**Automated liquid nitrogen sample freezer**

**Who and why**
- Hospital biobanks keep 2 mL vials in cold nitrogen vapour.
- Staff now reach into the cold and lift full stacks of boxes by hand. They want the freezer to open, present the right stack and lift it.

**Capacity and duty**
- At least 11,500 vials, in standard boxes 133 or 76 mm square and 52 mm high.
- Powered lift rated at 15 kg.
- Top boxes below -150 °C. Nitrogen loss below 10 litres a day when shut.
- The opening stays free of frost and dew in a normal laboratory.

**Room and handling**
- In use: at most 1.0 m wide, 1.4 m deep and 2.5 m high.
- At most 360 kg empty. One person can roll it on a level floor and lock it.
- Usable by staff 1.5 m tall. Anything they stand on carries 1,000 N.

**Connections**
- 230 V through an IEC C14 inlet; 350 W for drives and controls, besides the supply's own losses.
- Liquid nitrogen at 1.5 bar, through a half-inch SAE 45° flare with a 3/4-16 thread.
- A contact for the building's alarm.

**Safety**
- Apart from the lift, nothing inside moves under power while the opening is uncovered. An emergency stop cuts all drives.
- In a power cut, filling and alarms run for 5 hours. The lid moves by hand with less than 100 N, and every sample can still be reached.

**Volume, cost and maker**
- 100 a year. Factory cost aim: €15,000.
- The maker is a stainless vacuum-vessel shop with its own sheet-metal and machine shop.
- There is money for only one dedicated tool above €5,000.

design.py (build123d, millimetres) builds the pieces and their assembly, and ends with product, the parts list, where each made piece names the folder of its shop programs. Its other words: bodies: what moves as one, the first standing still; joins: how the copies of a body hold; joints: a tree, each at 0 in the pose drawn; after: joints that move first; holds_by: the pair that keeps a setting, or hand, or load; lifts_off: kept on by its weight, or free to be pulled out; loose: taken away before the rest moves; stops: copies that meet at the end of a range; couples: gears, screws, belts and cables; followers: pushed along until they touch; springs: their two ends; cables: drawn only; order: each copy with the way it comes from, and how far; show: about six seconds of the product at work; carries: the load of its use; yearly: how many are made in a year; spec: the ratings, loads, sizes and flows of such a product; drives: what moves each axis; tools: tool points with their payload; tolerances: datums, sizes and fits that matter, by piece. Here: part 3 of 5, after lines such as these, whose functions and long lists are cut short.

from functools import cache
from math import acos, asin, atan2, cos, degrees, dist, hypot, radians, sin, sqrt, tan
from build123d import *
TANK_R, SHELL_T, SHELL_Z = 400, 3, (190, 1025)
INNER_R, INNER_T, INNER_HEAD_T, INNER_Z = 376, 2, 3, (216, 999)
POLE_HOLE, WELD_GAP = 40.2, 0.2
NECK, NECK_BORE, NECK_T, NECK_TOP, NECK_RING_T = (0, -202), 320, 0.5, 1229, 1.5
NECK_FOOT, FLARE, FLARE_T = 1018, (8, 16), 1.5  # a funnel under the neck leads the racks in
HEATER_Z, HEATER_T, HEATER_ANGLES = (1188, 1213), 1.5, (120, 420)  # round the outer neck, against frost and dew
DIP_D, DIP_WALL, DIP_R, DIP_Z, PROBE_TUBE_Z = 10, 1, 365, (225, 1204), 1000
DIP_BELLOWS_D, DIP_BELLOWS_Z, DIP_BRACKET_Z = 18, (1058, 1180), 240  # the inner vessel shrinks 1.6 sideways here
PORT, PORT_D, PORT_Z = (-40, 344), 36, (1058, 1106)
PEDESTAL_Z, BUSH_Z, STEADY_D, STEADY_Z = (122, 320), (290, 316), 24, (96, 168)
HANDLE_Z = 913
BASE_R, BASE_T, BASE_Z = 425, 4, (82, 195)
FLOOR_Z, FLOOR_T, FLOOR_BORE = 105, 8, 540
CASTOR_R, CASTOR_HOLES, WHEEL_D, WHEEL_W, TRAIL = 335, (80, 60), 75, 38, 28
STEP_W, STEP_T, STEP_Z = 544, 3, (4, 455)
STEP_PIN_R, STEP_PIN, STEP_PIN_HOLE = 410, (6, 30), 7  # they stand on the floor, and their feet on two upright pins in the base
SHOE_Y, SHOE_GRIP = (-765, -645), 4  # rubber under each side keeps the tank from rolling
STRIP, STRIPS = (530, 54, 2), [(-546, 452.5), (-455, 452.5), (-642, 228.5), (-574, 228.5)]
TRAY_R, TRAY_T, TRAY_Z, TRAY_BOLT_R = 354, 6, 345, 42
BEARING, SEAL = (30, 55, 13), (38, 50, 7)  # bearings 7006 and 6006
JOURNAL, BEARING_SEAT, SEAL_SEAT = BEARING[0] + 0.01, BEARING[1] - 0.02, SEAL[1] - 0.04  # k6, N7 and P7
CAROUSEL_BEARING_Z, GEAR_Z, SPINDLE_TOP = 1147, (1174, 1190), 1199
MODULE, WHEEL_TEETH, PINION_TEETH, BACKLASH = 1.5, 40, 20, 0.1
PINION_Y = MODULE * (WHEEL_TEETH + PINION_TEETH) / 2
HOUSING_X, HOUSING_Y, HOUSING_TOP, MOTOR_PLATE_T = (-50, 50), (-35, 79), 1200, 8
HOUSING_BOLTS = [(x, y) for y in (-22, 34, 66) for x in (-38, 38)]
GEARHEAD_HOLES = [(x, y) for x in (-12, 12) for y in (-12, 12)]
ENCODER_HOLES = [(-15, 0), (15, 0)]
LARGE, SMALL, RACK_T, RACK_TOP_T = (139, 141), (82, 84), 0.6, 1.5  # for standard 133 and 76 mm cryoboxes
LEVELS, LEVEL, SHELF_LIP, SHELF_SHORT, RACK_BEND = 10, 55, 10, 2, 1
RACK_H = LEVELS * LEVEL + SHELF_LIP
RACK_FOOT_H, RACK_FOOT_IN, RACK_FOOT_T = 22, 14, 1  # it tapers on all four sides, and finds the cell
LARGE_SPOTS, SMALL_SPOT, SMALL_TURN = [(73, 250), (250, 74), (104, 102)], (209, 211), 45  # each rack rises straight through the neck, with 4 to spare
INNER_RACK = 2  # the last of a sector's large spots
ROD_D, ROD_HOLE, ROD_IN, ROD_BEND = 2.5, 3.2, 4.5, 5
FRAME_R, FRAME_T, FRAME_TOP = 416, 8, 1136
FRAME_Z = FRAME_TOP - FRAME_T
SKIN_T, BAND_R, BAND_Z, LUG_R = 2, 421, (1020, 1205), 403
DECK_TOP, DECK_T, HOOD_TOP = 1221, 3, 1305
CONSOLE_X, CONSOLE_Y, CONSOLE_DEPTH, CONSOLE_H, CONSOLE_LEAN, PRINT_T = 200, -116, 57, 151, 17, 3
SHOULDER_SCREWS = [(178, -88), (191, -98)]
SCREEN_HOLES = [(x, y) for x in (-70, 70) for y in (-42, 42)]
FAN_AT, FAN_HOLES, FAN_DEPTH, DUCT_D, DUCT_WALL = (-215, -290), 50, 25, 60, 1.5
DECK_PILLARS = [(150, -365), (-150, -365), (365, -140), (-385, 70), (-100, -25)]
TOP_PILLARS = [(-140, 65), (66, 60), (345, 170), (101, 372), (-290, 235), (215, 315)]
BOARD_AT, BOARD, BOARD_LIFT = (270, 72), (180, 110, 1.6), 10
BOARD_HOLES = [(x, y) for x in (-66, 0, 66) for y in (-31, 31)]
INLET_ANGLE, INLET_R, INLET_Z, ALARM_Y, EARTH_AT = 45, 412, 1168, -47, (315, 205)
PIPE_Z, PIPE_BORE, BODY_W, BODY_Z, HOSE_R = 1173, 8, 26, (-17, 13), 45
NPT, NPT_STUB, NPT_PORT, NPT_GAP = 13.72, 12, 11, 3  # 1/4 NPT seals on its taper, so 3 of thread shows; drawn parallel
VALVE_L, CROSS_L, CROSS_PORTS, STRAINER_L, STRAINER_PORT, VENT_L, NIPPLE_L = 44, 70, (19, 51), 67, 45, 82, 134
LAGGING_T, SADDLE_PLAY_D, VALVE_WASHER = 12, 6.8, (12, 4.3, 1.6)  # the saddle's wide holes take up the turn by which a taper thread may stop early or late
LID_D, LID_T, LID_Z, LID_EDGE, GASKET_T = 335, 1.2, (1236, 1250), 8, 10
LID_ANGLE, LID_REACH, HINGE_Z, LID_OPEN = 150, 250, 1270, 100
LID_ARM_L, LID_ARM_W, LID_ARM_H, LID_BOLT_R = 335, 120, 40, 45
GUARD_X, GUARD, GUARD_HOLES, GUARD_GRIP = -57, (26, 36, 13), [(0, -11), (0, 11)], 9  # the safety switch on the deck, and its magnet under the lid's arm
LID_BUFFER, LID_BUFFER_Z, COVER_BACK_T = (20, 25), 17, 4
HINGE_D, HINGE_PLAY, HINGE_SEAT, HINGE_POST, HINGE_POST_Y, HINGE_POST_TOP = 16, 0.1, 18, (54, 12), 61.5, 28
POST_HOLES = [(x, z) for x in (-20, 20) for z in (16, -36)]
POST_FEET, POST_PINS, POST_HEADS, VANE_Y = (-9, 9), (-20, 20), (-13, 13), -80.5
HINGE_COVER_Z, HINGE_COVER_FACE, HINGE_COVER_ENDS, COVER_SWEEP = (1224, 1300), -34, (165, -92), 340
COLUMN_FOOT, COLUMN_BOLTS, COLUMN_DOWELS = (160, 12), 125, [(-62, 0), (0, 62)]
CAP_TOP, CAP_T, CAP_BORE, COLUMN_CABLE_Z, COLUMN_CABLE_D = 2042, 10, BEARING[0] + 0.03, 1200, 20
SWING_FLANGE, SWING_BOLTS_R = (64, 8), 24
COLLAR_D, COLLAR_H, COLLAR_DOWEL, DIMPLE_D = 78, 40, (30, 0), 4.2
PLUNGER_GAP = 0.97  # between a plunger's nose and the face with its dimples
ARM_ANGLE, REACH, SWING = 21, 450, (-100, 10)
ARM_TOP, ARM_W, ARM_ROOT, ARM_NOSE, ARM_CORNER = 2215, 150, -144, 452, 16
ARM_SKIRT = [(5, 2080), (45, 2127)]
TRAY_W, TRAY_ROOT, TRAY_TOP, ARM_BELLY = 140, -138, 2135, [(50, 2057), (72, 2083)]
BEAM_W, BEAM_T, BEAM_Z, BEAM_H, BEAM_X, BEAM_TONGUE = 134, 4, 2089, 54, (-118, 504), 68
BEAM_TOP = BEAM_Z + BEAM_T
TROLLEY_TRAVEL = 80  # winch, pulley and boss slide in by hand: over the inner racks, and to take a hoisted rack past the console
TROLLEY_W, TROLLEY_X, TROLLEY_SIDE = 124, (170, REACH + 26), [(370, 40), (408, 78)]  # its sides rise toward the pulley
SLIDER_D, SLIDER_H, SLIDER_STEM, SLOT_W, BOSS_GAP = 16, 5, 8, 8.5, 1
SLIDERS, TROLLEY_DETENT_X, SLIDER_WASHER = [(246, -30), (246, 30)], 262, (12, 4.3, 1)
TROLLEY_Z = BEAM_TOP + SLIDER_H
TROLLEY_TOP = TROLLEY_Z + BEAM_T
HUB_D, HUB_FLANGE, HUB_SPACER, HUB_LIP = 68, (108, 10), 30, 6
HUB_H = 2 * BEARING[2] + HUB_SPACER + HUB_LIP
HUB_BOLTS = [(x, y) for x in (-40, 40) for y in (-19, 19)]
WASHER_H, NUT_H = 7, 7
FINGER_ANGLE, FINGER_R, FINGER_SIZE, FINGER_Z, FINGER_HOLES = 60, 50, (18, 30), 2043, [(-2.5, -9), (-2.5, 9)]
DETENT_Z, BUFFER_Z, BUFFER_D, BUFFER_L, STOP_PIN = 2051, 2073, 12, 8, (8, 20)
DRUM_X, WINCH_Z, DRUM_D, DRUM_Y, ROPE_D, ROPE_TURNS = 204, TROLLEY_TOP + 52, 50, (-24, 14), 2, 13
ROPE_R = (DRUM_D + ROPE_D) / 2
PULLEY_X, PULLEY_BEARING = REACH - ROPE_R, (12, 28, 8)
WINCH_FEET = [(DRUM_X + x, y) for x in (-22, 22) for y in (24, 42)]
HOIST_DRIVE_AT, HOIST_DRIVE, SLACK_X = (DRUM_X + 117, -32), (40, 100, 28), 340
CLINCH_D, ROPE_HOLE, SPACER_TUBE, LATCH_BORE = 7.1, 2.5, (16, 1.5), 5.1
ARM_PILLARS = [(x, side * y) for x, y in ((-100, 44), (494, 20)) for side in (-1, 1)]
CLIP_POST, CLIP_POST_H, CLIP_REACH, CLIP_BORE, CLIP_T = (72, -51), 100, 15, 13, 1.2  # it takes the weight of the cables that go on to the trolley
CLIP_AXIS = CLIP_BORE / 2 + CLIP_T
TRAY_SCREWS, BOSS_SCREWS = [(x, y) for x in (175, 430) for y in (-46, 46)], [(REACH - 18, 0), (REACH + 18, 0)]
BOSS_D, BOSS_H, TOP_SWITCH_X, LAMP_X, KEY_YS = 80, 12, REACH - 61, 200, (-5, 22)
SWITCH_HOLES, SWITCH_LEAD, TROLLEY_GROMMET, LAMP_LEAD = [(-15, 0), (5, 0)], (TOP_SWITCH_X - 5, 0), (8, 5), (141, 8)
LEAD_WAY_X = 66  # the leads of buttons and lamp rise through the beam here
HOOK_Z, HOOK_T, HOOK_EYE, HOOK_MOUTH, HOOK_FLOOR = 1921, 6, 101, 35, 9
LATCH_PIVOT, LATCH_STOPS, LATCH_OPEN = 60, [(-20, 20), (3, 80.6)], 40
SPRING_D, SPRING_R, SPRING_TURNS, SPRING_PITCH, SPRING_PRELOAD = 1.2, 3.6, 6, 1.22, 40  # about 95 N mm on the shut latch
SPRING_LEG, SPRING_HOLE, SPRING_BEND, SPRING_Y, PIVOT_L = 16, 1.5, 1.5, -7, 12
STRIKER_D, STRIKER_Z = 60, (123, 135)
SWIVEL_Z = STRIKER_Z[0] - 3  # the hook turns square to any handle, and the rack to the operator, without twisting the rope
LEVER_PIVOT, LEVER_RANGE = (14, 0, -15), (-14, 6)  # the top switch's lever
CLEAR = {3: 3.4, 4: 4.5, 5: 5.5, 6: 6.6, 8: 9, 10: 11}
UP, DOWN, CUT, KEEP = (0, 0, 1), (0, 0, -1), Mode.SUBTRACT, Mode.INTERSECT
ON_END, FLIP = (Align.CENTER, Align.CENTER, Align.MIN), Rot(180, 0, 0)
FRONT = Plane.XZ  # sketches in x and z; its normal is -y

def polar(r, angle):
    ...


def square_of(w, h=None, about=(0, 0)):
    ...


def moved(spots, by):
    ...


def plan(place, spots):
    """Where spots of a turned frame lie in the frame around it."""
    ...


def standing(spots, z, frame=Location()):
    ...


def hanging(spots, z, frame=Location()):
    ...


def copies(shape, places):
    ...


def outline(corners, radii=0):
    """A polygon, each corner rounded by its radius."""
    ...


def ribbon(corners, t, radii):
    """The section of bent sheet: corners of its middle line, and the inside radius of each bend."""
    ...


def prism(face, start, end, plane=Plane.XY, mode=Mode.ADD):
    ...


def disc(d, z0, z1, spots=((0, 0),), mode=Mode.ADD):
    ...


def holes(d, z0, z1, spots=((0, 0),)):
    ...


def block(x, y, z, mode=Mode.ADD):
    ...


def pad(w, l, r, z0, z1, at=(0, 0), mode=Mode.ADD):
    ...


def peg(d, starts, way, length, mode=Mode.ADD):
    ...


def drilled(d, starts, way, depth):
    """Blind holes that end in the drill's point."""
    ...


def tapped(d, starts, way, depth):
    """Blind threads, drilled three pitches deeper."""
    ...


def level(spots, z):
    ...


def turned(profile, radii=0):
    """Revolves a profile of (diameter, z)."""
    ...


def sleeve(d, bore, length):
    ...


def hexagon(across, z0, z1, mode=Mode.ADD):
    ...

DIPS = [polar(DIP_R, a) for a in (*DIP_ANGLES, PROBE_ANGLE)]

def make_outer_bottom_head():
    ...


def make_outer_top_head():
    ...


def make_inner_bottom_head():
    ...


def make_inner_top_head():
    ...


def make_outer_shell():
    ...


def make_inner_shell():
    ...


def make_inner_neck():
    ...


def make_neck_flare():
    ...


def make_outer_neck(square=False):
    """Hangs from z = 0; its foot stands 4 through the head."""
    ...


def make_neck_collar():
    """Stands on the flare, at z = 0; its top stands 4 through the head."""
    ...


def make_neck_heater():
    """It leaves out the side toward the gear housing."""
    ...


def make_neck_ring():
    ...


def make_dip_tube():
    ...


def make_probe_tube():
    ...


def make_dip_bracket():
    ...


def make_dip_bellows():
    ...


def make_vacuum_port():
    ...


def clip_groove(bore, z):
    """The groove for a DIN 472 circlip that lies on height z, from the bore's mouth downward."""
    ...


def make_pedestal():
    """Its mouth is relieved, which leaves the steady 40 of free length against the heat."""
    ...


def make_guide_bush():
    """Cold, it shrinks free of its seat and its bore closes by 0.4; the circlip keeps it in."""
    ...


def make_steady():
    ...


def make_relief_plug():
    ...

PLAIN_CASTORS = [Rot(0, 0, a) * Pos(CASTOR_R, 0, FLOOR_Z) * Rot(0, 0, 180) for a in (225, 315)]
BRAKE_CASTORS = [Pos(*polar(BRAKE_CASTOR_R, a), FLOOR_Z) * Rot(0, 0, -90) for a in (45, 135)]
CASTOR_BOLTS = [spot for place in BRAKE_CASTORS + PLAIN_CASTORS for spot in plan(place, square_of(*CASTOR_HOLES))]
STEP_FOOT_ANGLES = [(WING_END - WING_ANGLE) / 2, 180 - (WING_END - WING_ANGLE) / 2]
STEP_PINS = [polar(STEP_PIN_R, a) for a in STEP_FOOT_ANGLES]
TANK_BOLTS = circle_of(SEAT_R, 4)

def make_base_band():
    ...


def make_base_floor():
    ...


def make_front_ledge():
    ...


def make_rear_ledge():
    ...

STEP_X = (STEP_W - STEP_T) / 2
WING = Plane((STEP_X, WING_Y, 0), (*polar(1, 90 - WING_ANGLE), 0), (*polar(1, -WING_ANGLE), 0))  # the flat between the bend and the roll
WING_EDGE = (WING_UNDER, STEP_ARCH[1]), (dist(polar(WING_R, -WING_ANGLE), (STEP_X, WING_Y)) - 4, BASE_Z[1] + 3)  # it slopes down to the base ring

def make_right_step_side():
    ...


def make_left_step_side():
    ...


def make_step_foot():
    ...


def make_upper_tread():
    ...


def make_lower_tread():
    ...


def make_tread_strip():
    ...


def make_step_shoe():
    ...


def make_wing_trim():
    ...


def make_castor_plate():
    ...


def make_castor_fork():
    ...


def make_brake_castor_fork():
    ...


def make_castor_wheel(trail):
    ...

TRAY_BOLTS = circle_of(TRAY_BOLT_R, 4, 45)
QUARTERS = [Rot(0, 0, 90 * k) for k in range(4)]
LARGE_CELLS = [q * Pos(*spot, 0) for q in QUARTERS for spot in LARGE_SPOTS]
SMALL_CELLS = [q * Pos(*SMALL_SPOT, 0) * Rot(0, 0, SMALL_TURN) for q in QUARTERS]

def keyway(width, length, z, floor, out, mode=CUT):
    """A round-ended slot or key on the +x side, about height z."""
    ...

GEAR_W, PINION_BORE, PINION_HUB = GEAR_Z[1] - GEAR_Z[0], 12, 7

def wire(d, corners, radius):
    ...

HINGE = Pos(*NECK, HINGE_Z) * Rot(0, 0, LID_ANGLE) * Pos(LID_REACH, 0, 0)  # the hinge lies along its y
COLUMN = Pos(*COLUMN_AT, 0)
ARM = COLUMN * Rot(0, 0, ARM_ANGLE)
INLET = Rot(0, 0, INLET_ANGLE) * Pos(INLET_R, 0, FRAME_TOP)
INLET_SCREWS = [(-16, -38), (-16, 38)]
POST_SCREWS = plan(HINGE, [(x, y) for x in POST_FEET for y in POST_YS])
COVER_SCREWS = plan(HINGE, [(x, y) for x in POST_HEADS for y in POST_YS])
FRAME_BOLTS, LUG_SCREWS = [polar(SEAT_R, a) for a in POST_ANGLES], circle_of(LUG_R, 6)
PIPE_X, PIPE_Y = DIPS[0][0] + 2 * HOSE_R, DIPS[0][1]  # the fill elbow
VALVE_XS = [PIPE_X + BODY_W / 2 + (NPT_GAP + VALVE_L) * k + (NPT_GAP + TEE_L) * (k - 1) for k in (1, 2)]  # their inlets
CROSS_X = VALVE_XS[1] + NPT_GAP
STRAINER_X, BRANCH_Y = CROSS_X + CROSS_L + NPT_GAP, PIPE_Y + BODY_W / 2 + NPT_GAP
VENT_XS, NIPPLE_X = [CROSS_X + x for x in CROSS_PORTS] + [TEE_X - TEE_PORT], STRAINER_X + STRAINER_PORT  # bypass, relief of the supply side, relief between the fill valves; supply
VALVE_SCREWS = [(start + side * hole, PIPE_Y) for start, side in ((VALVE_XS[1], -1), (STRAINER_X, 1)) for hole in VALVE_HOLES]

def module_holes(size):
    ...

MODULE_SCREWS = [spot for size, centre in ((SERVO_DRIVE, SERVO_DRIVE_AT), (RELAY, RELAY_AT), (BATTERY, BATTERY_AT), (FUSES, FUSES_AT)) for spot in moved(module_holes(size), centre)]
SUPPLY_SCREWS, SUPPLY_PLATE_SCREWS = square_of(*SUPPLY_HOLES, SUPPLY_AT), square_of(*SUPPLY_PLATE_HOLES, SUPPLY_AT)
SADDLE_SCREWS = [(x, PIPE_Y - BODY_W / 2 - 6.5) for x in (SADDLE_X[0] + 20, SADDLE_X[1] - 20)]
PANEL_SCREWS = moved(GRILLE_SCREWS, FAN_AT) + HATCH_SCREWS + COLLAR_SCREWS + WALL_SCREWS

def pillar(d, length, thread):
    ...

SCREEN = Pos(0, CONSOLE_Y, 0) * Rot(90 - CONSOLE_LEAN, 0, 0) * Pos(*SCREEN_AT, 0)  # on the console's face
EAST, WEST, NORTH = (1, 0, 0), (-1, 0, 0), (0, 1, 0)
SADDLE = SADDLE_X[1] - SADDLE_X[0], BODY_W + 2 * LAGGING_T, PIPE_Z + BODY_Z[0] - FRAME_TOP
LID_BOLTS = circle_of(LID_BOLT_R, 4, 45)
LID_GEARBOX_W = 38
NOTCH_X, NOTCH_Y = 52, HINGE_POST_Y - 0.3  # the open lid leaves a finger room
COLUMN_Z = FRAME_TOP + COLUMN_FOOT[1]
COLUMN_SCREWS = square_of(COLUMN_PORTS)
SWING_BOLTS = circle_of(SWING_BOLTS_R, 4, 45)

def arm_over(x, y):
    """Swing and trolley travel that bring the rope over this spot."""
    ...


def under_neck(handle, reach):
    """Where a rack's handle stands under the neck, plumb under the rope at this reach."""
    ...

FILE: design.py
OUTER_WORK, SMALL_WORK, INNER_WORK = under_neck(LARGE_SPOTS[0], REACH), under_neck(SMALL_SPOT, REACH), under_neck(LARGE_SPOTS[INNER_RACK], REACH - TROLLEY_TRAVEL)
SWING_DETENTS = [0] + [arm_over(*spot)[0] for spot in (OUTER_WORK, SMALL_WORK, INNER_WORK)]  # parked, and over each ring of racks
FINGER_CORNER = FINGER_R - FINGER_SIZE[0] / 2, FINGER_SIZE[1] / 2
BUFFER_LEAD = degrees(atan2(*FINGER_CORNER[::-1]) + asin(BUFFER_D / 2 / hypot(*FINGER_CORNER)))
COLLAR_BORE, COLLAR_TOP = BEARING[0] + 0.05, BEAM_TOP - CAP_TOP
BUFFER_ANGLES = [ARM_ANGLE + FINGER_ANGLE + end + side * BUFFER_LEAD for end, side in zip(SWING, (-1, 1))]


def make_swing_collar():
    top, bore = COLLAR_TOP, COLLAR_BORE
    with BuildPart() as part:
        turned([(bore + 1, 0), (COLLAR_D - 1, 0), (COLLAR_D, 0.5), (COLLAR_D, COLLAR_H - 1), (COLLAR_D - 2, COLLAR_H), (41, COLLAR_H), (37, COLLAR_H + 2), (37, top), (bore, top), (bore, 0.5)])
        drilled(8, [(*COLLAR_DOWEL, 0)], UP, 12)
        for a in BUFFER_ANGLES:
            drilled(STOP_PIN[0], [(*polar(COLLAR_D / 2, a), BUFFER_Z - CAP_TOP)], (*polar(-1, a), 0), STOP_PIN[1] - BUFFER_L + 2)
        for a in (ARM_ANGLE + FINGER_ANGLE + swing for swing in SWING_DETENTS):
            drilled(DIMPLE_D, [(*polar(COLLAR_D / 2, a), DETENT_Z - CAP_TOP)], (*polar(-1, a), 0), 2)
    return part.part


def make_swing_spacer():
    return sleeve(37, BEARING[0] + 0.1, HUB_SPACER)


def make_swing_washer():
    return sleeve(37, BEARING[0] + 0.1, WASHER_H)


def make_buffer():
    return sleeve(BUFFER_D, STOP_PIN[0], BUFFER_L)


# ---------------------------------------------------------------- arm: x runs from the column to the tip
FINGER_SCREWS = plan(Rot(0, 0, FINGER_ANGLE) * Pos(FINGER_R, 0, 0), FINGER_HOLES)
KEEPER_AT = PULLEY_X + polar(36, 20)[0], WINCH_Z + polar(36, 20)[1]  # 1 from the pulley's rim, so that slack rope stays in its groove
HOIST_DRIVE_SCREWS = [(HOIST_DRIVE_AT[0] + y, HOIST_DRIVE_AT[1]) for _, y in module_holes(HOIST_DRIVE)]
SLACK_SCREWS, SWITCH_SCREWS = [(SLACK_X - 8, 0), (SLACK_X + 8, 0)], moved(SWITCH_HOLES, (TOP_SWITCH_X, 0))
ROOT_SCREW = -100, 0
BELLY_Z = ARM_BELLY[1][1]
BOSS_TOP = BELLY_Z - BOSS_GAP
ROPE_SLOT = SWITCH_SCREWS[0][0] - TROLLEY_TRAVEL - 2, BOSS_SCREWS[1][0]
STEMS = BEAM_T + 0.3, BEAM_TOP - BOSS_TOP  # the rear sliders end over a washer, the front ones on the boss
KEY_SLOPE = degrees(atan2(BELLY_Z - ARM_BELLY[0][1], ARM_BELLY[1][0] - ARM_BELLY[0][0]))
KEYS = [Pos((ARM_BELLY[0][0] + ARM_BELLY[1][0]) / 2, y, (ARM_BELLY[0][1] + BELLY_Z) / 2) * Rot(0, 180 - KEY_SLOPE, 0) for y in KEY_YS]


def make_swing_hub():
    (flange, t), seat = HUB_FLANGE, HUB_H - HUB_LIP
    with BuildPart() as part:
        turned([(BEARING_SEAT + 1, 0), (flange, 0), (flange, t), (HUB_D, t), (HUB_D, HUB_H - 1), (HUB_D - 2, HUB_H), (48, HUB_H), (48, seat), (BEARING_SEAT, seat), (BEARING_SEAT, 0.5)])
        holes(6, 0, t, HUB_BOLTS)
        holes(CLEAR[5], 0, t, FINGER_SCREWS)
    return part.part


def make_stop_finger():
    top, depth = BEAM_Z - FINGER_Z, FINGER_SIZE[0]
    with BuildPart() as part:
        pad(*FINGER_SIZE, 0, 0, top)
        tapped(5, level(FINGER_HOLES, top), DOWN, 14)
        peg(10, [(depth / 2, 0, DETENT_Z - FINGER_Z)], (-1, 0, 0), depth, CUT)
    return part.part


def make_plunger():
    with BuildPart() as part:
        turned([(5.7, 0), (8.4, 0), (10, -0.8), (10, -23), (0, -23), (0, -15), (6.1, -15), (6.1, -0.2), (5.7, -0.2)])
        hexagon(5, -23, -19, CUT)
    return part.part


def make_plunger_ball():
    with BuildPart() as part:
        with Locations((0, 0, -1.18)):
            Sphere(3)
    return part.part


def channel(width, height, x):
    w, t = (width - BEAM_T) / 2, BEAM_T
    prism(ribbon([(-w, height), (-w, t / 2), (w, t / 2), (w, height)], t, 5), *x, Plane.YZ)


def slider_slot(x, y, width, z0, z1, spare=0):
    """A slot for a slider's stem, whose middle runs between these two x."""
    pad(x[1] - x[0] + SLIDER_STEM + 2 * spare, width, width / 2, z0, z1, (sum(x) / 2, y), CUT)


def make_arm_beam():
    """The ends of its slots stop the trolley."""
    t, (root, tip) = BEAM_T, BEAM_X
    with BuildPart() as part:
        channel(BEAM_W, BEAM_H, (root, ARM_NOSE))
        prism(outline([(ARM_NOSE, -BEAM_TONGUE / 2), (tip, -BEAM_TONGUE / 2), (tip, BEAM_TONGUE / 2), (ARM_NOSE, BEAM_TONGUE / 2)], [0, 8, 8, 0]), 0, t)
        pad(22, 50, 4, 0, t, (LEAD_WAY_X, sum(KEY_YS) / 2), CUT)
        for x, y in [(ROPE_SLOT, 0)] + [((x - TROLLEY_TRAVEL, x), y) for x, y in SLIDERS]:
            slider_slot(x, y, SLOT_W, 0, t)
        for d, spots in ((48, [(0, 0)]), (CLINCH_D, TRAY_SCREWS), (CLEAR[6], HUB_BOLTS), (CLEAR[5], FINGER_SCREWS), (CLEAR[4], ARM_PILLARS), (4, [ROOT_SCREW, CLIP_POST]),
                         (DIMPLE_D, [(TROLLEY_DETENT_X - travel, 0) for travel in (0, TROLLEY_TRAVEL)])):
            holes(d, 0, t, spots)
    return part.part


def make_trolley():
    (start, end), (low, high) = TROLLEY_X, TROLLEY_SIDE
    with BuildPart() as part:
        channel(TROLLEY_W, high[1], TROLLEY_X)
        prism(outline([(start, low[1]), low, high, (start, high[1])]), -TROLLEY_W, TROLLEY_W, FRONT, CUT)
        for d, spots in ((10, [(TROLLEY_DETENT_X, 0)]), (TROLLEY_GROMMET[0], [SWITCH_LEAD, (REACH, 0)]), (CLEAR[5], WINCH_FEET), (CLEAR[4], SLACK_SCREWS), (4, HOIST_DRIVE_SCREWS + SLIDERS + BOSS_SCREWS), (3, SWITCH_SCREWS)):
            holes(d, 0, BEAM_T, spots)
        peg(CLEAR[6], [(PULLEY_X, -TROLLEY_W, WINCH_Z - TROLLEY_Z)], NORTH, 2 * TROLLEY_W, CUT)
        peg(CLEAR[4], [(KEEPER_AT[0], -TROLLEY_W, KEEPER_AT[1] - TROLLEY_Z)], NORTH, 2 * TROLLEY_W, CUT)
    return part.part


def slider(stem):
    """Its head slides on the beam, at z = 0, and its stem in the slot."""
    with BuildPart() as part:
        turned([(CLEAR[4], -stem), (SLIDER_STEM - 0.6, -stem), (SLIDER_STEM, 0.3 - stem), (SLIDER_STEM, 0), (SLIDER_D - 1, 0), (SLIDER_D, 0.5), (SLIDER_D, SLIDER_H), (CLEAR[4], SLIDER_H)])
    return part.part


def make_trolley_slider():
    return slider(STEMS[0])


def make_boss_slider():
    return slider(STEMS[1])


def make_arm_pillar():
    return pillar(10, ARM_TOP - SKIN_T - BEAM_TOP, 4)


def arm_band(width, root, z0, z1, step):
    """The side of an arm cover: one strip round the plan, welded shut at the root; its lower edge steps up toward the tip."""
    w, back, (a, b) = (width - SKIN_T) / 2, root + SKIN_T / 2, step
    with BuildPart() as part:
        prism(ribbon([(back, 0.1), (back, w), (ARM_NOSE + w, w), (ARM_NOSE + w, -w), (back, -w), (back, -0.1)], SKIN_T, [ARM_CORNER, w - SKIN_T / 2, w - SKIN_T / 2, ARM_CORNER]), z0, z1)
        prism(outline([a, b, (2 * REACH, b[1]), (2 * REACH, z0 - 5), (a[0], z0 - 5)]), -width, width, FRONT, CUT)
    return part.part


def arm_plan(width, root):
    w, back = width / 2 - SKIN_T - WELD_GAP, root + SKIN_T + WELD_GAP
    return outline([(back, w), (ARM_NOSE + w, w), (ARM_NOSE + w, -w), (back, -w)], [ARM_CORNER - WELD_GAP, w, w, ARM_CORNER - WELD_GAP])


def make_arm_cover_side():
    return arm_band(ARM_W, ARM_ROOT, ARM_SKIRT[0][1], ARM_TOP, ARM_SKIRT)


def make_arm_cover_top():
    with BuildPart() as part:
        prism(arm_plan(ARM_W, ARM_ROOT), 0, SKIN_T)
        holes(CLEAR[4], 0, SKIN_T, ARM_PILLARS)
    return part.part


def make_arm_tray_side():
    return arm_band(TRAY_W, TRAY_ROOT, ARM_BELLY[0][1], TRAY_TOP, ARM_BELLY)


def make_arm_tray_floor():
    (x0, z0), (x1, z1) = ARM_BELLY
    shift, t = SKIN_T / 2 * tan(radians(KEY_SLOPE / 2)), SKIN_T / 2
    with BuildPart() as part:
        prism(ribbon([(TRAY_ROOT, z0 + t), (x0 - shift, z0 + t), (x1 - shift, z1 + t), (REACH + TRAY_W, z1 + t)], SKIN_T, 2), -TRAY_W, TRAY_W, FRONT)
        prism(arm_plan(TRAY_W, TRAY_ROOT), z0, TRAY_TOP, mode=KEEP)
        prism(outline([(45, -57), (45, 61), (-57, 61), (-57, -57)], [10, 10, 50, 50]), z0, z0 + SKIN_T, mode=CUT)
        holes(CLEAR[4], z0, z1 + SKIN_T, TRAY_SCREWS + [ROOT_SCREW])
        slider_slot(ROPE_SLOT, 0, SLIDER_STEM + 2, z1, z1 + SKIN_T, 1)
        pad(28, 6, 3, z1, z1 + SKIN_T, LAMP_LEAD, CUT)
        with Locations(*KEYS):
            Cylinder(6.1, 3 * SKIN_T, mode=CUT)
    return part.part


WINCH_FACE, DRUM_BORE, DRUM_KEYWAY, DRUM_ANCHOR = DRUM_Y[1] + 1, 14, (5, 9.3), (-17, 0)
DRUM_L, MOTOR_Y = DRUM_Y[1] - DRUM_Y[0], WINCH_FACE + 18.5


def make_hoist_gearmotor():
    """Its output shaft lies on the y axis."""
    low = TROLLEY_TOP - WINCH_Z
    with BuildPart() as part:
        prism(outline([(-32, low), (32, low), (32, 30), (-32, 30)], [0, 0, 20, 20]), WINCH_FACE - 2 * MOTOR_Y, -WINCH_FACE, FRONT)
        for d, start, length in ((42, 32, 82), (40, 114, 34), (36, 148, 24)):  # motor, brake, encoder
            peg(d, [(start, MOTOR_Y, low + 23)], (1, 0, 0), length)
        peg(20.1, [(0, WINCH_FACE, 0)], (0, 1, 0), 30, CUT)
        holes(5, low, low + 10, moved(WINCH_FEET, (-DRUM_X, 0)))
    return part.part


def make_hoist_shaft():
    """The shoulder for the drum is z = 0."""
    with BuildPart() as part:
        turned([(0, -30.9), (20, -30.9), (20, 0), (DRUM_BORE - 0.02, 0), (DRUM_BORE - 0.02, DRUM_L - 1), (DRUM_BORE - 1, DRUM_L - 0.5), (6, DRUM_L - 0.5), (6, DRUM_L - 18), (0, DRUM_L - 18)])
        keyway(5, 25, 16, 4, 9, Mode.ADD)
    return part.part


def make_drum():
    with BuildPart() as part:
        turned([(DRUM_BORE + 1, 0), (65, 0), (65, 3), (DRUM_D, 3), (DRUM_D, DRUM_L - 3), (65, DRUM_L - 3), (65, DRUM_L), (DRUM_BORE, DRUM_L), (DRUM_BORE, 0.5)])
        block((0, DRUM_KEYWAY[1]), (-DRUM_KEYWAY[0] / 2, DRUM_KEYWAY[0] / 2), (0, DRUM_L), CUT)
        tapped(4, [(*DRUM_ANCHOR, DRUM_L)], DOWN, 10)
        holes(ROPE_HOLE, DRUM_L - 3, DRUM_L, [(-ROPE_R - 1, 0)])  # the rope's end comes out here, to its clamp screw
    return part.part


def make_wound_rope():
    """Seven of its turns never leave the drum, and the other six lie in line with the pulley; the end loops round the clamp screw."""
    with BuildPart() as part:
        disc(DRUM_D + 2 * ROPE_D, DRUM_L - 3 - ROPE_TURNS * ROPE_D, DRUM_L - 3)  # one plain ring
        holes(DRUM_D, 0, DRUM_L)
        disc(ROPE_D, DRUM_L - 4, DRUM_L + ROPE_D, [(-ROPE_R - 1, 0)])
        block((-ROPE_R - 1, DRUM_ANCHOR[0]), (-0.9, 0.9), (DRUM_L, DRUM_L + ROPE_D))
        disc(4.2 + 2 * ROPE_D, DRUM_L, DRUM_L + ROPE_D, [DRUM_ANCHOR])
        holes(4.2, DRUM_L, DRUM_L + ROPE_D, [DRUM_ANCHOR])
    return part.part


def make_pulley():
    seat, w = PULLEY_BEARING[1] - 0.04, PULLEY_BEARING[2]
    with BuildPart() as part:
        turned([(24, -8), (59, -8), (60, -7.5), (60, -3), (DRUM_D, -1.25), (DRUM_D, 1.25), (60, 3), (60, 7.5), (59, 8), (seat + 1, 8), (seat, 7.5), *clip_groove(seat, w / 2), (seat, -w / 2), (24, -w / 2)])
    return part.part


AXLE_L = TROLLEY_W - 2 * BEAM_T


def make_pulley_axle():
    d, bar, shoulder = PULLEY_BEARING[0], SPACER_TUBE[0], (AXLE_L - PULLEY_BEARING[2]) / 2
    with BuildPart() as part:
        turned([(0, 0), (bar - 1, 0), (bar, 0.5), (bar, shoulder), (d, shoulder), (d, AXLE_L - 0.5), (d - 1, AXLE_L), (0, AXLE_L)])
        tapped(6, [(0, 0, 0)], UP, 15)
        tapped(6, [(0, 0, AXLE_L)], DOWN, 15)
    return part.part


def make_pulley_spacer():
    return sleeve(SPACER_TUBE[0], SPACER_TUBE[0] - 2 * SPACER_TUBE[1], (AXLE_L - PULLEY_BEARING[2]) / 2)


def make_rope_keeper():
    return pillar(10, AXLE_L, 4)


def make_slack_switch():
    """Its light roller rides on the rope, and drops when that goes slack."""
    roller = WINCH_Z + ROPE_R + ROPE_D / 2 + 5 - TROLLEY_TOP
    with BuildPart() as part:
        pad(28, 22, 2, 0, 50)
        prism(ribbon([(10, 46), (-10, roller)], 4, 0), -11, -9, FRONT)
        peg(10, [(-10, -9, roller)], (0, 1, 0), 20)
        holes(4, 0, 10, moved(SLACK_SCREWS, (-SLACK_X, 0)))
    return part.part


def make_top_switch():
    x, _, z = LEVER_PIVOT
    with BuildPart() as part:
        pad(40, 40, 3, -BOSS_H, 0)
        for side in (-1, 1):
            block((x - 3, x + 3), sorted((side * 2.1, side * 4)), (z - 2.5, -BOSS_H))
        peg(2.1, [(x, -4, z)], (0, 1, 0), 8, CUT)
        holes(CLEAR[3], -BOSS_H, 0, SWITCH_HOLES)
    return part.part


def make_top_switch_lever():
    """Its roller lies on the striker when the hook is home."""
    (x, _, z), roller = LEVER_PIVOT, (REACH - STRIKER_D / 2 + 8 - TOP_SWITCH_X, HOOK_Z + STRIKER_Z[1] + 2 - BOSS_TOP)
    with BuildPart() as part:
        prism(ribbon([(x, z), roller], 1, 0), -2, 2, FRONT)
        peg(4, [(x, -2, z), (roller[0], -2, roller[1])], (0, 1, 0), 4)
        peg(2, [(x, -4, z)], (0, 1, 0), 8)
    return part.part


def make_lamp():
    with BuildPart() as part:
        pad(170, 40, 20, -3, 0)
        chamfer(part.edges().group_by(Axis.Z)[0], 2)
    return part.part


def make_guide_boss():
    with BuildPart() as part:
        turned([(12, -BOSS_H), (BOSS_D - 4, -BOSS_H), (BOSS_D, 2 - BOSS_H), (BOSS_D, 0), (6, 0), (6, 3 - BOSS_H)])
        holes(CLEAR[4], -BOSS_H, 0, moved(BOSS_SCREWS, (-REACH, 0)))
    return part.part


def make_hook():
    with BuildPart() as part:
        prism(outline([(-27, 0), (18, 0), (11, 52), (9, HOOK_EYE + 9), (-9, HOOK_EYE + 9), (-9, 47), (5, 42), (5, HOOK_FLOOR), (-5, HOOK_FLOOR), (-5, 22), (-14, 29), (-29, 29)],
                      [7, 7, 40, 8, 8, 3, 4, 4.5, 4.5, 4, 6, 7]), -HOOK_T / 2, HOOK_T / 2, FRONT)
        peg(CLEAR[5], [(0, -HOOK_T, HOOK_EYE)], (0, 1, 0), 2 * HOOK_T, CUT)
        peg(4, [(x, -HOOK_T, z) for x, z in [(0, LATCH_PIVOT), *LATCH_STOPS]], (0, 1, 0), 2 * HOOK_T, CUT)
        peg(SPRING_HOLE, [(-SPRING_R, -HOOK_T, LATCH_PIVOT + SPRING_LEG)], (0, 1, 0), 2 * HOOK_T, CUT)
    return part.part


def make_latch():
    """The pivot is the origin; the spring holds the leg on its stop."""
    stop_x, stop_z = LATCH_STOPS[0][0] + 3.5, LATCH_STOPS[0][1] - LATCH_PIVOT
    with BuildPart() as part:
        prism(outline([(stop_x, stop_z - 3), (stop_x + 8, stop_z - 3), (3, -9), (12, -5), (27, 6), (25, 16), (10, 6), (-6, 9), (-8, -10), (stop_x, stop_z + 6)], [2, 2, 3, 5, 3, 3, 5, 5, 0, 0]), 0, 3, FRONT)
        peg(LATCH_BORE, [(0, 0, 0)], (0, -1, 0), 3, CUT)
        peg(SPRING_HOLE, [(-SPRING_R, 0, -SPRING_LEG)], (0, -1, 0), 3, CUT)
    return part.part

SPRING_FAR = SPRING_Y - SPRING_TURNS * SPRING_PITCH
HOOK_LEG, LATCH_LEG = ([(-SPRING_R, tip, z), (-SPRING_R, y, z), (-SPRING_R, y, 0)] for tip, y, z in ((1, SPRING_FAR, SPRING_LEG), (-HOOK_T / 2 - 0.4, SPRING_Y, -SPRING_LEG)))


def make_latch_spring():
    """About the latch's pivot; one tang stands in the hook, the other in the latch. Fitting it and opening the latch both wind it tighter. The coil is a plain ring."""
    legs, start, length = [wire(SPRING_D, leg, SPRING_BEND) for leg in (HOOK_LEG, LATCH_LEG)], (0, SPRING_FAR - SPRING_D / 2 - 0.02, 0), SPRING_Y - SPRING_FAR + SPRING_D + 0.04
    with BuildPart() as part:
        peg(2 * SPRING_R + SPRING_D + 0.04, [start], NORTH, length)
        peg(2 * SPRING_R - SPRING_D - 0.04, [start], NORTH, length, CUT)
        add(legs)
    return part.part


def make_shoulder_screw():
    with BuildPart() as part:
        turned([(0, -6), (4, -6), (4, 0), (5, 0), (5, PIVOT_L), (9, PIVOT_L), (9, PIVOT_L + 3), (0, PIVOT_L + 3)])
        hexagon(2.5, PIVOT_L + 1, PIVOT_L + 3, CUT)
    return part.part


def make_rope_terminal():
    with BuildPart() as part:
        turned([(0, SWIVEL_Z - 4), (6, SWIVEL_Z - 4), (6, SWIVEL_Z), (16, SWIVEL_Z), (16, STRIKER_Z[0]), (8, STRIKER_Z[0]), (8, STRIKER_Z[1] + 2), (0, STRIKER_Z[1] + 2)])
    return part.part


def make_swivel_fork():
    with BuildPart() as part:
        pad(16, 16, 3, HOOK_EYE - 8, SWIVEL_Z - 0.1)
        block((-8, 8), (-HOOK_T / 2, HOOK_T / 2), (HOOK_EYE - 8, HOOK_EYE + 14), CUT)
        holes(6.1, SWIVEL_Z - 4.1, SWIVEL_Z)
        peg(5, [(0, 0, HOOK_EYE)], (0, 1, 0), 8, CUT)
        peg(5.3, [(0, 0, HOOK_EYE)], (0, -1, 0), 8, CUT)
    return part.part


def make_striker():
    h = STRIKER_Z[1] - STRIKER_Z[0]
    with BuildPart() as part:
        turned([(8.2, 0), (STRIKER_D - 4, 0), (STRIKER_D, 2), (STRIKER_D, h - 2), (STRIKER_D - 4, h), (8.2, h)])
    return part.part


# ---------------------------------------------------------------- standard parts
@cache
def make_screw(kind, d, length):
    with BuildPart() as part:
        if kind == "ISO4762":
            turned([(0, -length), (d, -length), (d, 0), (top := {3: 5.5, 4: 7, 5: 8.5, 6: 10, 8: 13, 10: 16}[d], 0), (top, 0.9 * d), (top - 0.2 * d, d), (0, d)])
        elif kind == "ISO7380":
            turned([(0, -length), (d, -length), (d, 0), (top := {3: 5.7, 4: 7.6, 5: 9.5, 6: 10.5}[d], 0), (top, 0.08 * d), (0.88 * top, 0.25 * d), (0.8 * d, 0.55 * d), (0, 0.55 * d)])
        elif kind == "ISO10642":
            turned([(0, -length), (d, -length), (d, -0.62 * d), (2.24 * d, 0), (0, 0)])
        elif kind == "TAPPING":
            turned([(0, -length), (0.2 * d, -length), (d, 0.8 * d - length), (d, 0), (1.9 * d, 0), (1.9 * d, 0.5 * d), (1.3 * d, 0.8 * d), (0, 0.8 * d)])
        else:
            disc(d, -length, 0)
        top = part.part.bounding_box().max.Z
        hexagon((0.8 if kind == "ISO4762" else 0.55) * d, top - 0.35 * d, top, CUT)
    return part.part


def make_inner_ring(size):
    return sleeve(size[0] + 0.32 * (size[1] - size[0]), size[0], size[2])


def make_outer_ring(size):
    bore, d, w = size
    inner, lip = bore + 0.32 * (d - bore) + 0.1, d - 0.28 * (d - bore)
    with BuildPart() as part:
        turned([(inner, 0.3), (lip, 0.3), (lip, 0), (d, 0), (d, w), (lip, w), (lip, w - 0.3), (inner, w - 0.3)])
    return part.part


def make_lock_nut(d, outside):
    with BuildPart() as part:
        turned([(d, 0), (outside - 5, 0), (outside, 1.5), (outside, NUT_H), (d, NUT_H)])
        with PolarLocations(outside / 2, 4):
            Box(4, 5, 2 * NUT_H, mode=CUT)
    return part.part


def make_key(width, length, z, floor, height):
    with BuildPart() as part:
        keyway(width + 0.02, length - 0.1, z, floor, floor + height, Mode.ADD)
    return part.part


def make_hex_standoff(d, length, stub):
    with BuildPart() as part:
        hexagon(d + 2.5, 0, length)
        disc(d, -stub, 0)
        holes(d, length - min(2.5 * d, length - 2), length)
    return part.part


def make_circlip(bore):
    """DIN 472, sprung into its groove."""
    with BuildPart() as part:
        disc(bore + 1.38, 0, 1.2)
        holes(bore - 3.4, 0, 1.2, [(0, -0.5)])
        disc(5, 0, 1.2, [polar(bore / 2 - 2.3, a) for a in (252, 288)])
        holes(2, 0, 1.2, [polar(bore / 2 - 2.3, a) for a in (252, 288)])
        block((-2, 2), (-bore, 0), (0, 1.2), CUT)
    return part.part


def make_o_ring(bore, cord):
    with BuildPart() as part:
        Torus((bore + cord) / 2, cord / 2)
    return part.part


def make_p_clip():
    """The cables run along y; the screw stands at +x."""
    with BuildPart() as part:
        peg(2 * CLIP_AXIS, [(0, -5, CLIP_AXIS)], (0, 1, 0), 10)
        block((0, CLIP_REACH + 5), (-5, 5), (0, 2 * CLIP_T))
        peg(CLIP_BORE, [(0, -5, CLIP_AXIS)], (0, 1, 0), 10, CUT)
        holes(4.4, 0, 2 * CLIP_T, [(CLIP_REACH, 0)])
    return part.part


def make_grommet(d, bore, wall):
    with BuildPart() as part:
        turned([(bore, -wall - 1.5), (d, -wall - 1.5), (d + 2, -wall), (d, -wall), (d, 0), (d + 4, 0), (d + 4, 1.5), (bore, 1.5)])
    return part.part


def make_trolley_grommet():
    """Its sleeve takes the top switch's lead through the slots in beam and tray."""
    d, bore = TROLLEY_GROMMET
    with BuildPart() as part:
        add(make_grommet(d, bore, BEAM_T))
        turned([(bore, -BEAM_T), (d - 1, -BEAM_T), (d - 1, BELLY_Z - TROLLEY_TOP), (bore, BELLY_Z - TROLLEY_TOP)])
    return part.part


# ---------------------------------------------------------------- places
TO_FRONT, TO_BACK = Rot(90, 0, 0), Rot(-90, 0, 0)  # z to -y, and z to +y
LARGE_RACKS, SMALL_RACKS = ([cell * Pos(0, 0, TRAY_Z + RACK_FOOT_H) for cell in cells] for cells in (LARGE_CELLS, SMALL_CELLS))
SHELVES = [Pos(0, 0, SHELF_LIP + LEVEL * k) for k in range(LEVELS)]
RACK_TOPS = [rack * Pos(0, 0, RACK_H) for rack in LARGE_RACKS + SMALL_RACKS]
RODS = [rack * Pos(0, ROD_IN - size[1] / 2, RACK_H) for racks, size in ((LARGE_RACKS, LARGE), (SMALL_RACKS, SMALL)) for rack in racks]
HANDLES = [Pos(0, 0, HANDLE_Z) * q for q in QUARTERS[::2]]
EDGE_TOP, EDGE_FOOT = (WING.from_local_coords(end) for end in WING_EDGE)
WING_TRIMS = [Location(Plane(*[Vector(side * v.X, v.Y, v.Z) for v in (EDGE_TOP, EDGE_FOOT - EDGE_TOP, WING.z_dir.cross(EDGE_FOOT - EDGE_TOP))])) for side in (1, -1)]
PLATE_TOP = HOUSING_TOP + MOTOR_PLATE_T
PINION = Pos(0, PINION_Y, 0) * Rot(0, 0, 180 / PINION_TEETH)
LID = Pos(*NECK, 0) * Rot(0, 0, LID_ANGLE)
HINGE_SHAFT, LID_MOTOR_Y = HINGE * TO_BACK, HINGE_POST_Y + HINGE_POST[1]
LID_SENSORS = [HINGE * Pos(x, -LID_MOTOR_Y, z) * TO_FRONT for x, z in POST_HOLES[1::2]]
CONSOLE = Pos(0, 0, DECK_TOP)
WESTWARD, NORTHWARD = Rot(0, 0, 180), Rot(0, 0, 90)
BRANCHES = [Pos(x, BRANCH_Y, PIPE_Z) * NORTHWARD for x in VENT_XS]
VALVES = [*(Pos(x, PIPE_Y, PIPE_Z) * WESTWARD for x in VALVE_XS), BRANCHES[0]]  # two fill valves in a row, and the bypass
VENTS = [branch * Pos(VALVE_L + NPT_GAP, 0, 0) for branch in BRANCHES]
LINE_SENSOR = Pos(CROSS_X + CROSS_L / 2, PIPE_Y, PIPE_Z + BODY_Z[1] + NPT_GAP)
PROBE_LENGTHS = 830, 290  # to the lowest and to the highest box
ALARM_SOCKET = INLET * Pos(0, ALARM_Y, INLET_Z - FRAME_TOP) * Rot(0, 90, 0)
LID_STOP = HINGE * Pos(NOTCH_X, 0, LID_BUFFER_Z) * Rot(0, -90, 0)
GUARD_SWITCH, GUARD_MAGNET = HINGE * Pos(GUARD_X, 0, DECK_TOP - HINGE_Z), HINGE * Pos(GUARD_X, 0, -LID_ARM_H / 2) * FLIP
BOARD_TOP = FRAME_TOP + BOARD_LIFT + BOARD[2]
FINGER = ARM * Rot(0, 0, FINGER_ANGLE)
DETENT = FINGER * Pos(COLLAR_D / 2 + PLUNGER_GAP, 0, DETENT_Z) * Rot(0, -90, 0)
TROLLEY_DETENT = ARM * Pos(TROLLEY_DETENT_X, 0, BEAM_TOP + PLUNGER_GAP) * FLIP
DRUM = ARM * Pos(DRUM_X, DRUM_Y[1], WINCH_Z) * TO_FRONT
PULLEY, KEEPER = (ARM * Pos(x, 0, z) * TO_BACK for x, z in ((PULLEY_X, WINCH_Z), KEEPER_AT))
HOOK, TOP_SWITCH = ARM * Pos(REACH, 0, HOOK_Z), ARM * Pos(TOP_SWITCH_X, 0, BOSS_TOP)
BUFFERS = [COLUMN * Rot(0, 0, a) * Pos(COLLAR_D / 2, 0, BUFFER_Z) * Rot(0, 90, 0) for a in BUFFER_ANGLES]
SWING_BEARINGS = standing([(0, 0)], BEAM_TOP, ARM) + standing([(0, 0)], BEAM_TOP + BEARING[2] + HUB_SPACER, ARM)
CAROUSEL_BEARINGS = [Pos(0, 0, CAROUSEL_BEARING_Z + BEARING[2] * k) for k in range(2)]
TOOTHED_T = 0.6

SCREWS = {  # name: standard, diameter, length, places
    "Castor bolt": ("ISO4762", 8, 12, hanging(CASTOR_BOLTS, FLOOR_Z - 4)),
    "Tank bolt": ("ISO4762", 10, 20, hanging(TANK_BOLTS, FLOOR_Z)),
    "Tray screw": ("ISO4762", 6, 16, hanging(TRAY_BOLTS, TRAY_Z - TRAY_T - 10)),
    "Frame bolt": ("ISO4762", 10, 20, standing(FRAME_BOLTS, FRAME_TOP)),
    "Pillar screw": ("ISO4762", 5, 16, hanging(DECK_PILLARS + TOP_PILLARS, FRAME_Z)),
    "Hinge post screw": ("ISO4762", 6, 20, hanging(POST_SCREWS, FRAME_Z)),
    "Supply screw": ("ISO7380", 4, 6, hanging(SUPPLY_SCREWS, FRAME_TOP)),
    "Valve screw": ("ISO4762", 4, 30, hanging(VALVE_SCREWS, FRAME_TOP - VALVE_WASHER[2])),
    "Saddle screw": ("ISO4762", 5, 25, standing(SADDLE_SCREWS, FRAME_TOP + SADDLE[2])),
    "Module screw": ("ISO7380", 4, 10, standing(MODULE_SCREWS, FRAME_TOP + 3) + standing(INLET_SCREWS, SKIN_T, INLET) + standing(SUPPLY_PLATE_SCREWS, FRAME_TOP + SKIN_T)),
    "Earth screw": ("ISO7380", 4, 10, standing([EARTH_AT], FRAME_TOP + 1.5)),
    "Board screw": ("ISO7380", 3, 6, standing(moved(BOARD_HOLES, BOARD_AT), BOARD_TOP)),
    "Housing bolt": ("ISO4762", 8, 80, standing(HOUSING_BOLTS, PLATE_TOP)),
    "Gearhead screw": ("ISO7380", 4, 16, hanging(moved(GEARHEAD_HOLES, (0, PINION_Y)), HOUSING_TOP)),
    "Pinion set screw": ("ISO4026", 4, 6, [PINION * Pos(-PINION_BORE / 2 - 5.99, 0, GEAR_Z[1] + PINION_HUB / 2) * Rot(0, -90, 0)]),
    "Encoder screw": ("ISO7380", 3, 10, standing(ENCODER_HOLES, PLATE_TOP + 3)),
    "Band screw": ("ISO7380", 5, 10, standing(LUG_SCREWS, FRAME_TOP + DECK_T + TOOTHED_T)),
    "Deck screw": ("ISO7380", 5, 12, standing(DECK_PILLARS, DECK_TOP + TOOTHED_T)),
    "Top screw": ("ISO7380", 5, 12, standing(TOP_PILLARS, HOOD_TOP + TOOTHED_T)),
    "Fan screw": ("ISO7380", 4, 10, standing(square_of(FAN_HOLES, about=FAN_AT), DECK_TOP + SKIN_T)),
    "Panel screw": ("ISO7380", 3, 5, standing(PANEL_SCREWS, DECK_TOP + SKIN_T)),
    "Shoulder screw": ("TAPPING", 3.5, 13, hanging(SHOULDER_SCREWS, DECK_TOP - DECK_T)),
    "Screen screw": ("ISO7380", 4, 8, hanging(SCREEN_HOLES, -CONSOLE_DEPTH, CONSOLE * SCREEN)),
    "Lid screw": ("ISO7380", 5, 10, hanging(LID_BOLTS, LID_Z[1] - LID_T, LID)),
    "Safety switch screw": ("ISO7380", 3, 12, standing(GUARD_HOLES, GUARD_GRIP, GUARD_SWITCH)),
    "Lid magnet screw": ("ISO7380", 3, 16, standing(GUARD_HOLES, GUARD_GRIP, GUARD_MAGNET)),
    "Buffer screw": ("ISO7380", 6, 10, hanging([(0, 0)], -COVER_BACK_T, LID_STOP)),
    "Vane screw": ("ISO7380", 5, 10, [HINGE * Pos(0, VANE_Y - 2 - TOOTHED_T, 0) * TO_FRONT]),
    "Lid sensor screw": ("ISO7380", 4, 12, [place * Pos(0, 0, 6) for place in LID_SENSORS]),
    "Lid motor screw": ("ISO4762", 4, 45, [HINGE * Pos(x, LID_MOTOR_Y + LID_GEARBOX_W, z) * TO_BACK for x, z in POST_HOLES]),
    "Hinge cover screw": ("ISO7380", 4, 10, standing(COVER_SCREWS, HINGE_COVER_Z[1])),
    "Column bolt": ("ISO4762", 10, 30, standing(square_of(COLUMN_BOLTS), COLUMN_Z, COLUMN)),
    "Column screw": ("ISO10642", 8, 30, hanging(COLUMN_SCREWS, FRAME_TOP, COLUMN) + standing(COLUMN_SCREWS, CAP_TOP, COLUMN)),
    "Spindle screw": ("ISO4762", 6, 16, hanging(SWING_BOLTS, CAP_TOP - CAP_T - SWING_FLANGE[1], COLUMN)),
    "Hub screw": ("ISO4762", 6, 14, hanging(HUB_BOLTS, BEAM_Z, ARM)),
    "Finger screw": ("ISO4762", 5, 25, standing(FINGER_SCREWS, BEAM_TOP + HUB_FLANGE[1], ARM)),
    "Winch screw": ("ISO7380", 5, 12, hanging(WINCH_FEET, TROLLEY_Z, ARM)),
    "Drum screw": ("ISO7380", 6, 16, [DRUM * Pos(0, 0, DRUM_L + 1.6)]),
    "Rope clamp screw": ("ISO7380", 4, 10, [DRUM * Pos(*DRUM_ANCHOR, DRUM_L + ROPE_D + 0.8)]),
    "Axle screw": ("ISO7380", 6, 16, [PULLEY * turn * Pos(0, 0, TROLLEY_W / 2) for turn in (Location(), FLIP)]),
    "Keeper screw": ("ISO7380", 4, 12, [KEEPER * turn * Pos(0, 0, TROLLEY_W / 2) for turn in (Location(), FLIP)]),
    "Clip screw": ("ISO7380", 4, 10, standing([CLIP_POST], BEAM_TOP + CLIP_POST_H + 2 * CLIP_T, ARM)),
    "Beam screw": ("ISO7380", 4, 12, hanging(ARM_PILLARS, BEAM_Z, ARM)),
    "Slack switch screw": ("ISO7380", 4, 12, hanging(SLACK_SCREWS, TROLLEY_Z, ARM)),
    "Slider screw": ("ISO7380", 4, 14, hanging(SLIDERS, BEAM_TOP - STEMS[0] - SLIDER_WASHER[2], ARM)),
    "Hoist drive screw": ("ISO7380", 4, 8, standing(HOIST_DRIVE_SCREWS, TROLLEY_TOP + 3, ARM)),
    "Switch screw": ("ISO7380", 3, 16, hanging(SWITCH_SCREWS, BOSS_TOP - BOSS_H, ARM)),
    "Arm tray screw": ("ISO7380", 4, 8, hanging(TRAY_SCREWS, BELLY_Z, ARM) + hanging([ROOT_SCREW], ARM_BELLY[0][1], ARM)),
    "Boss screw": ("ISO7380", 4, 35, hanging(BOSS_SCREWS, BOSS_TOP - BOSS_H, ARM)),
    "Arm cover screw": ("ISO7380", 4, 10, standing(ARM_PILLARS, ARM_TOP, ARM)),
    "Hook pin": ("ISO7380", 5, 16, [HOOK * Pos(0, -8, HOOK_EYE) * TO_FRONT]),
    "Latch stop": ("ISO4762", 4, 6, [HOOK * Pos(x, -HOOK_T / 2, z) * TO_FRONT for x, z in LATCH_STOPS]),
}

TOOTHED_SCREWS = ("Band screw", "Deck screw", "Top screw", "Vane screw")  # their toothed washers lock them, and earth each cover through its paint
TOOTHED = [place * Pos(0, 0, -TOOTHED_T) for name in TOOTHED_SCREWS for place in SCREWS[name][3]]


def screws(name):
    return copies(make_screw(*SCREWS[name][:3]), SCREWS[name][3])


if __name__ == "__main__":
    assembly = Compound(children=[
        Pos(0, 0, BASE_Z[0]) * make_base_band(),  # Base band-1
        Pos(0, 0, FLOOR_Z) * make_base_floor(),  # Base floor-1
        Pos(0, 0, BASE_Z[1] - BASE_T) * make_front_ledge(),  # Front ledge-1
        Pos(0, 0, BASE_Z[1] - BASE_T) * make_rear_ledge(),  # Rear ledge-1
        *copies(sleeve(STEP_PIN[0], 0, STEP_PIN[1]), standing(STEP_PINS, FLOOR_Z)),  # Step pin
        *copies(make_castor_plate(), PLAIN_CASTORS),  # Castor plate
        *copies(make_castor_fork(), PLAIN_CASTORS),  # Castor fork
        *copies(make_castor_wheel(TRAIL), PLAIN_CASTORS),  # Castor wheel
        *copies(make_brake_castor_fork(), BRAKE_CASTORS),  # Brake castor fork
        *copies(make_castor_wheel(0), BRAKE_CASTORS),  # Brake castor wheel
        Location() * make_right_step_side(),  # Right step side-1
        Location() * make_left_step_side(),  # Left step side-1
        Location() * make_upper_tread(),  # Upper tread-1
        Location() * make_lower_tread(),  # Lower tread-1
        *copies(make_step_foot(), [Pos(0, 0, FLOOR_Z + FLOOR_T) * Rot(0, 0, a) for a in STEP_FOOT_ANGLES]),  # Step foot
        *copies(make_tread_strip(), [Pos(0, y, z) for y, z in STRIPS]),  # Tread strip
        *copies(make_step_shoe(), [Pos(side * STEP_X, SHOE_Y[0], STEP_Z[0]) * NORTHWARD for side in (1, -1)]),  # Step shoe
        *copies(make_wing_trim(), WING_TRIMS),  # Wing trim
        Pos(0, 0, SHELL_Z[0]) * make_outer_shell(),  # Outer shell-1
        Pos(0, 0, SHELL_Z[0]) * FLIP * make_outer_bottom_head(),  # Outer bottom head-1
        Pos(0, 0, SHELL_Z[1]) * make_outer_top_head(),  # Outer top head-1
        Pos(0, 0, INNER_Z[0]) * make_inner_shell(),  # Inner shell-1
        Pos(0, 0, INNER_Z[0]) * FLIP * make_inner_bottom_head(),  # Inner bottom head-1
        Pos(0, 0, INNER_Z[1]) * make_inner_top_head(),  # Inner top head-1
        Pos(*NECK, NECK_FOOT) * make_inner_neck(),  # Inner neck-1
        Pos(*NECK, NECK_FOOT - FLARE[1]) * make_neck_flare(),  # Neck flare-1
        Pos(*NECK, NECK_FOOT) * make_neck_collar(),  # Neck collar-1
        Pos(*NECK, NECK_TOP - NECK_RING_T) * make_outer_neck(),  # Outer neck-1
        Pos(*NECK, NECK_TOP - NECK_RING_T) * make_neck_ring(),  # Neck ring-1
        Pos(*NECK, HEATER_Z[0]) * make_neck_heater(),  # Neck heater-1
        *copies(make_dip_tube(), standing(DIPS[:-1], DIP_Z[0])),  # Dip tube
        Pos(*DIPS[-1], PROBE_TUBE_Z) * make_probe_tube(),  # Probe tube-1
        *copies(make_dip_bellows(), standing(DIPS, DIP_BELLOWS_Z[0])),  # Dip bellows
        Pos(0, 0, DIP_BRACKET_Z) * make_dip_bracket(),  # Dip bracket-1
        Pos(*PORT, PORT_Z[0]) * make_vacuum_port(),  # Vacuum port-1
        Pos(*PORT, PORT_Z[1]) * make_relief_plug(),  # Relief plug-1
        Pos(*PORT, PORT_Z[1] + 1) * make_o_ring(24, 2.5),  # Plug seal-1
        Pos(0, 0, PEDESTAL_Z[0]) * make_pedestal(),  # Pedestal-1
        Pos(0, 0, BUSH_Z[0]) * make_guide_bush(),  # Guide bush-1
        Pos(0, 0, BUSH_Z[1]) * make_circlip(30),  # Bush circlip-1
        Pos(0, 0, STEADY_Z[0]) * make_steady(),  # Steady-1
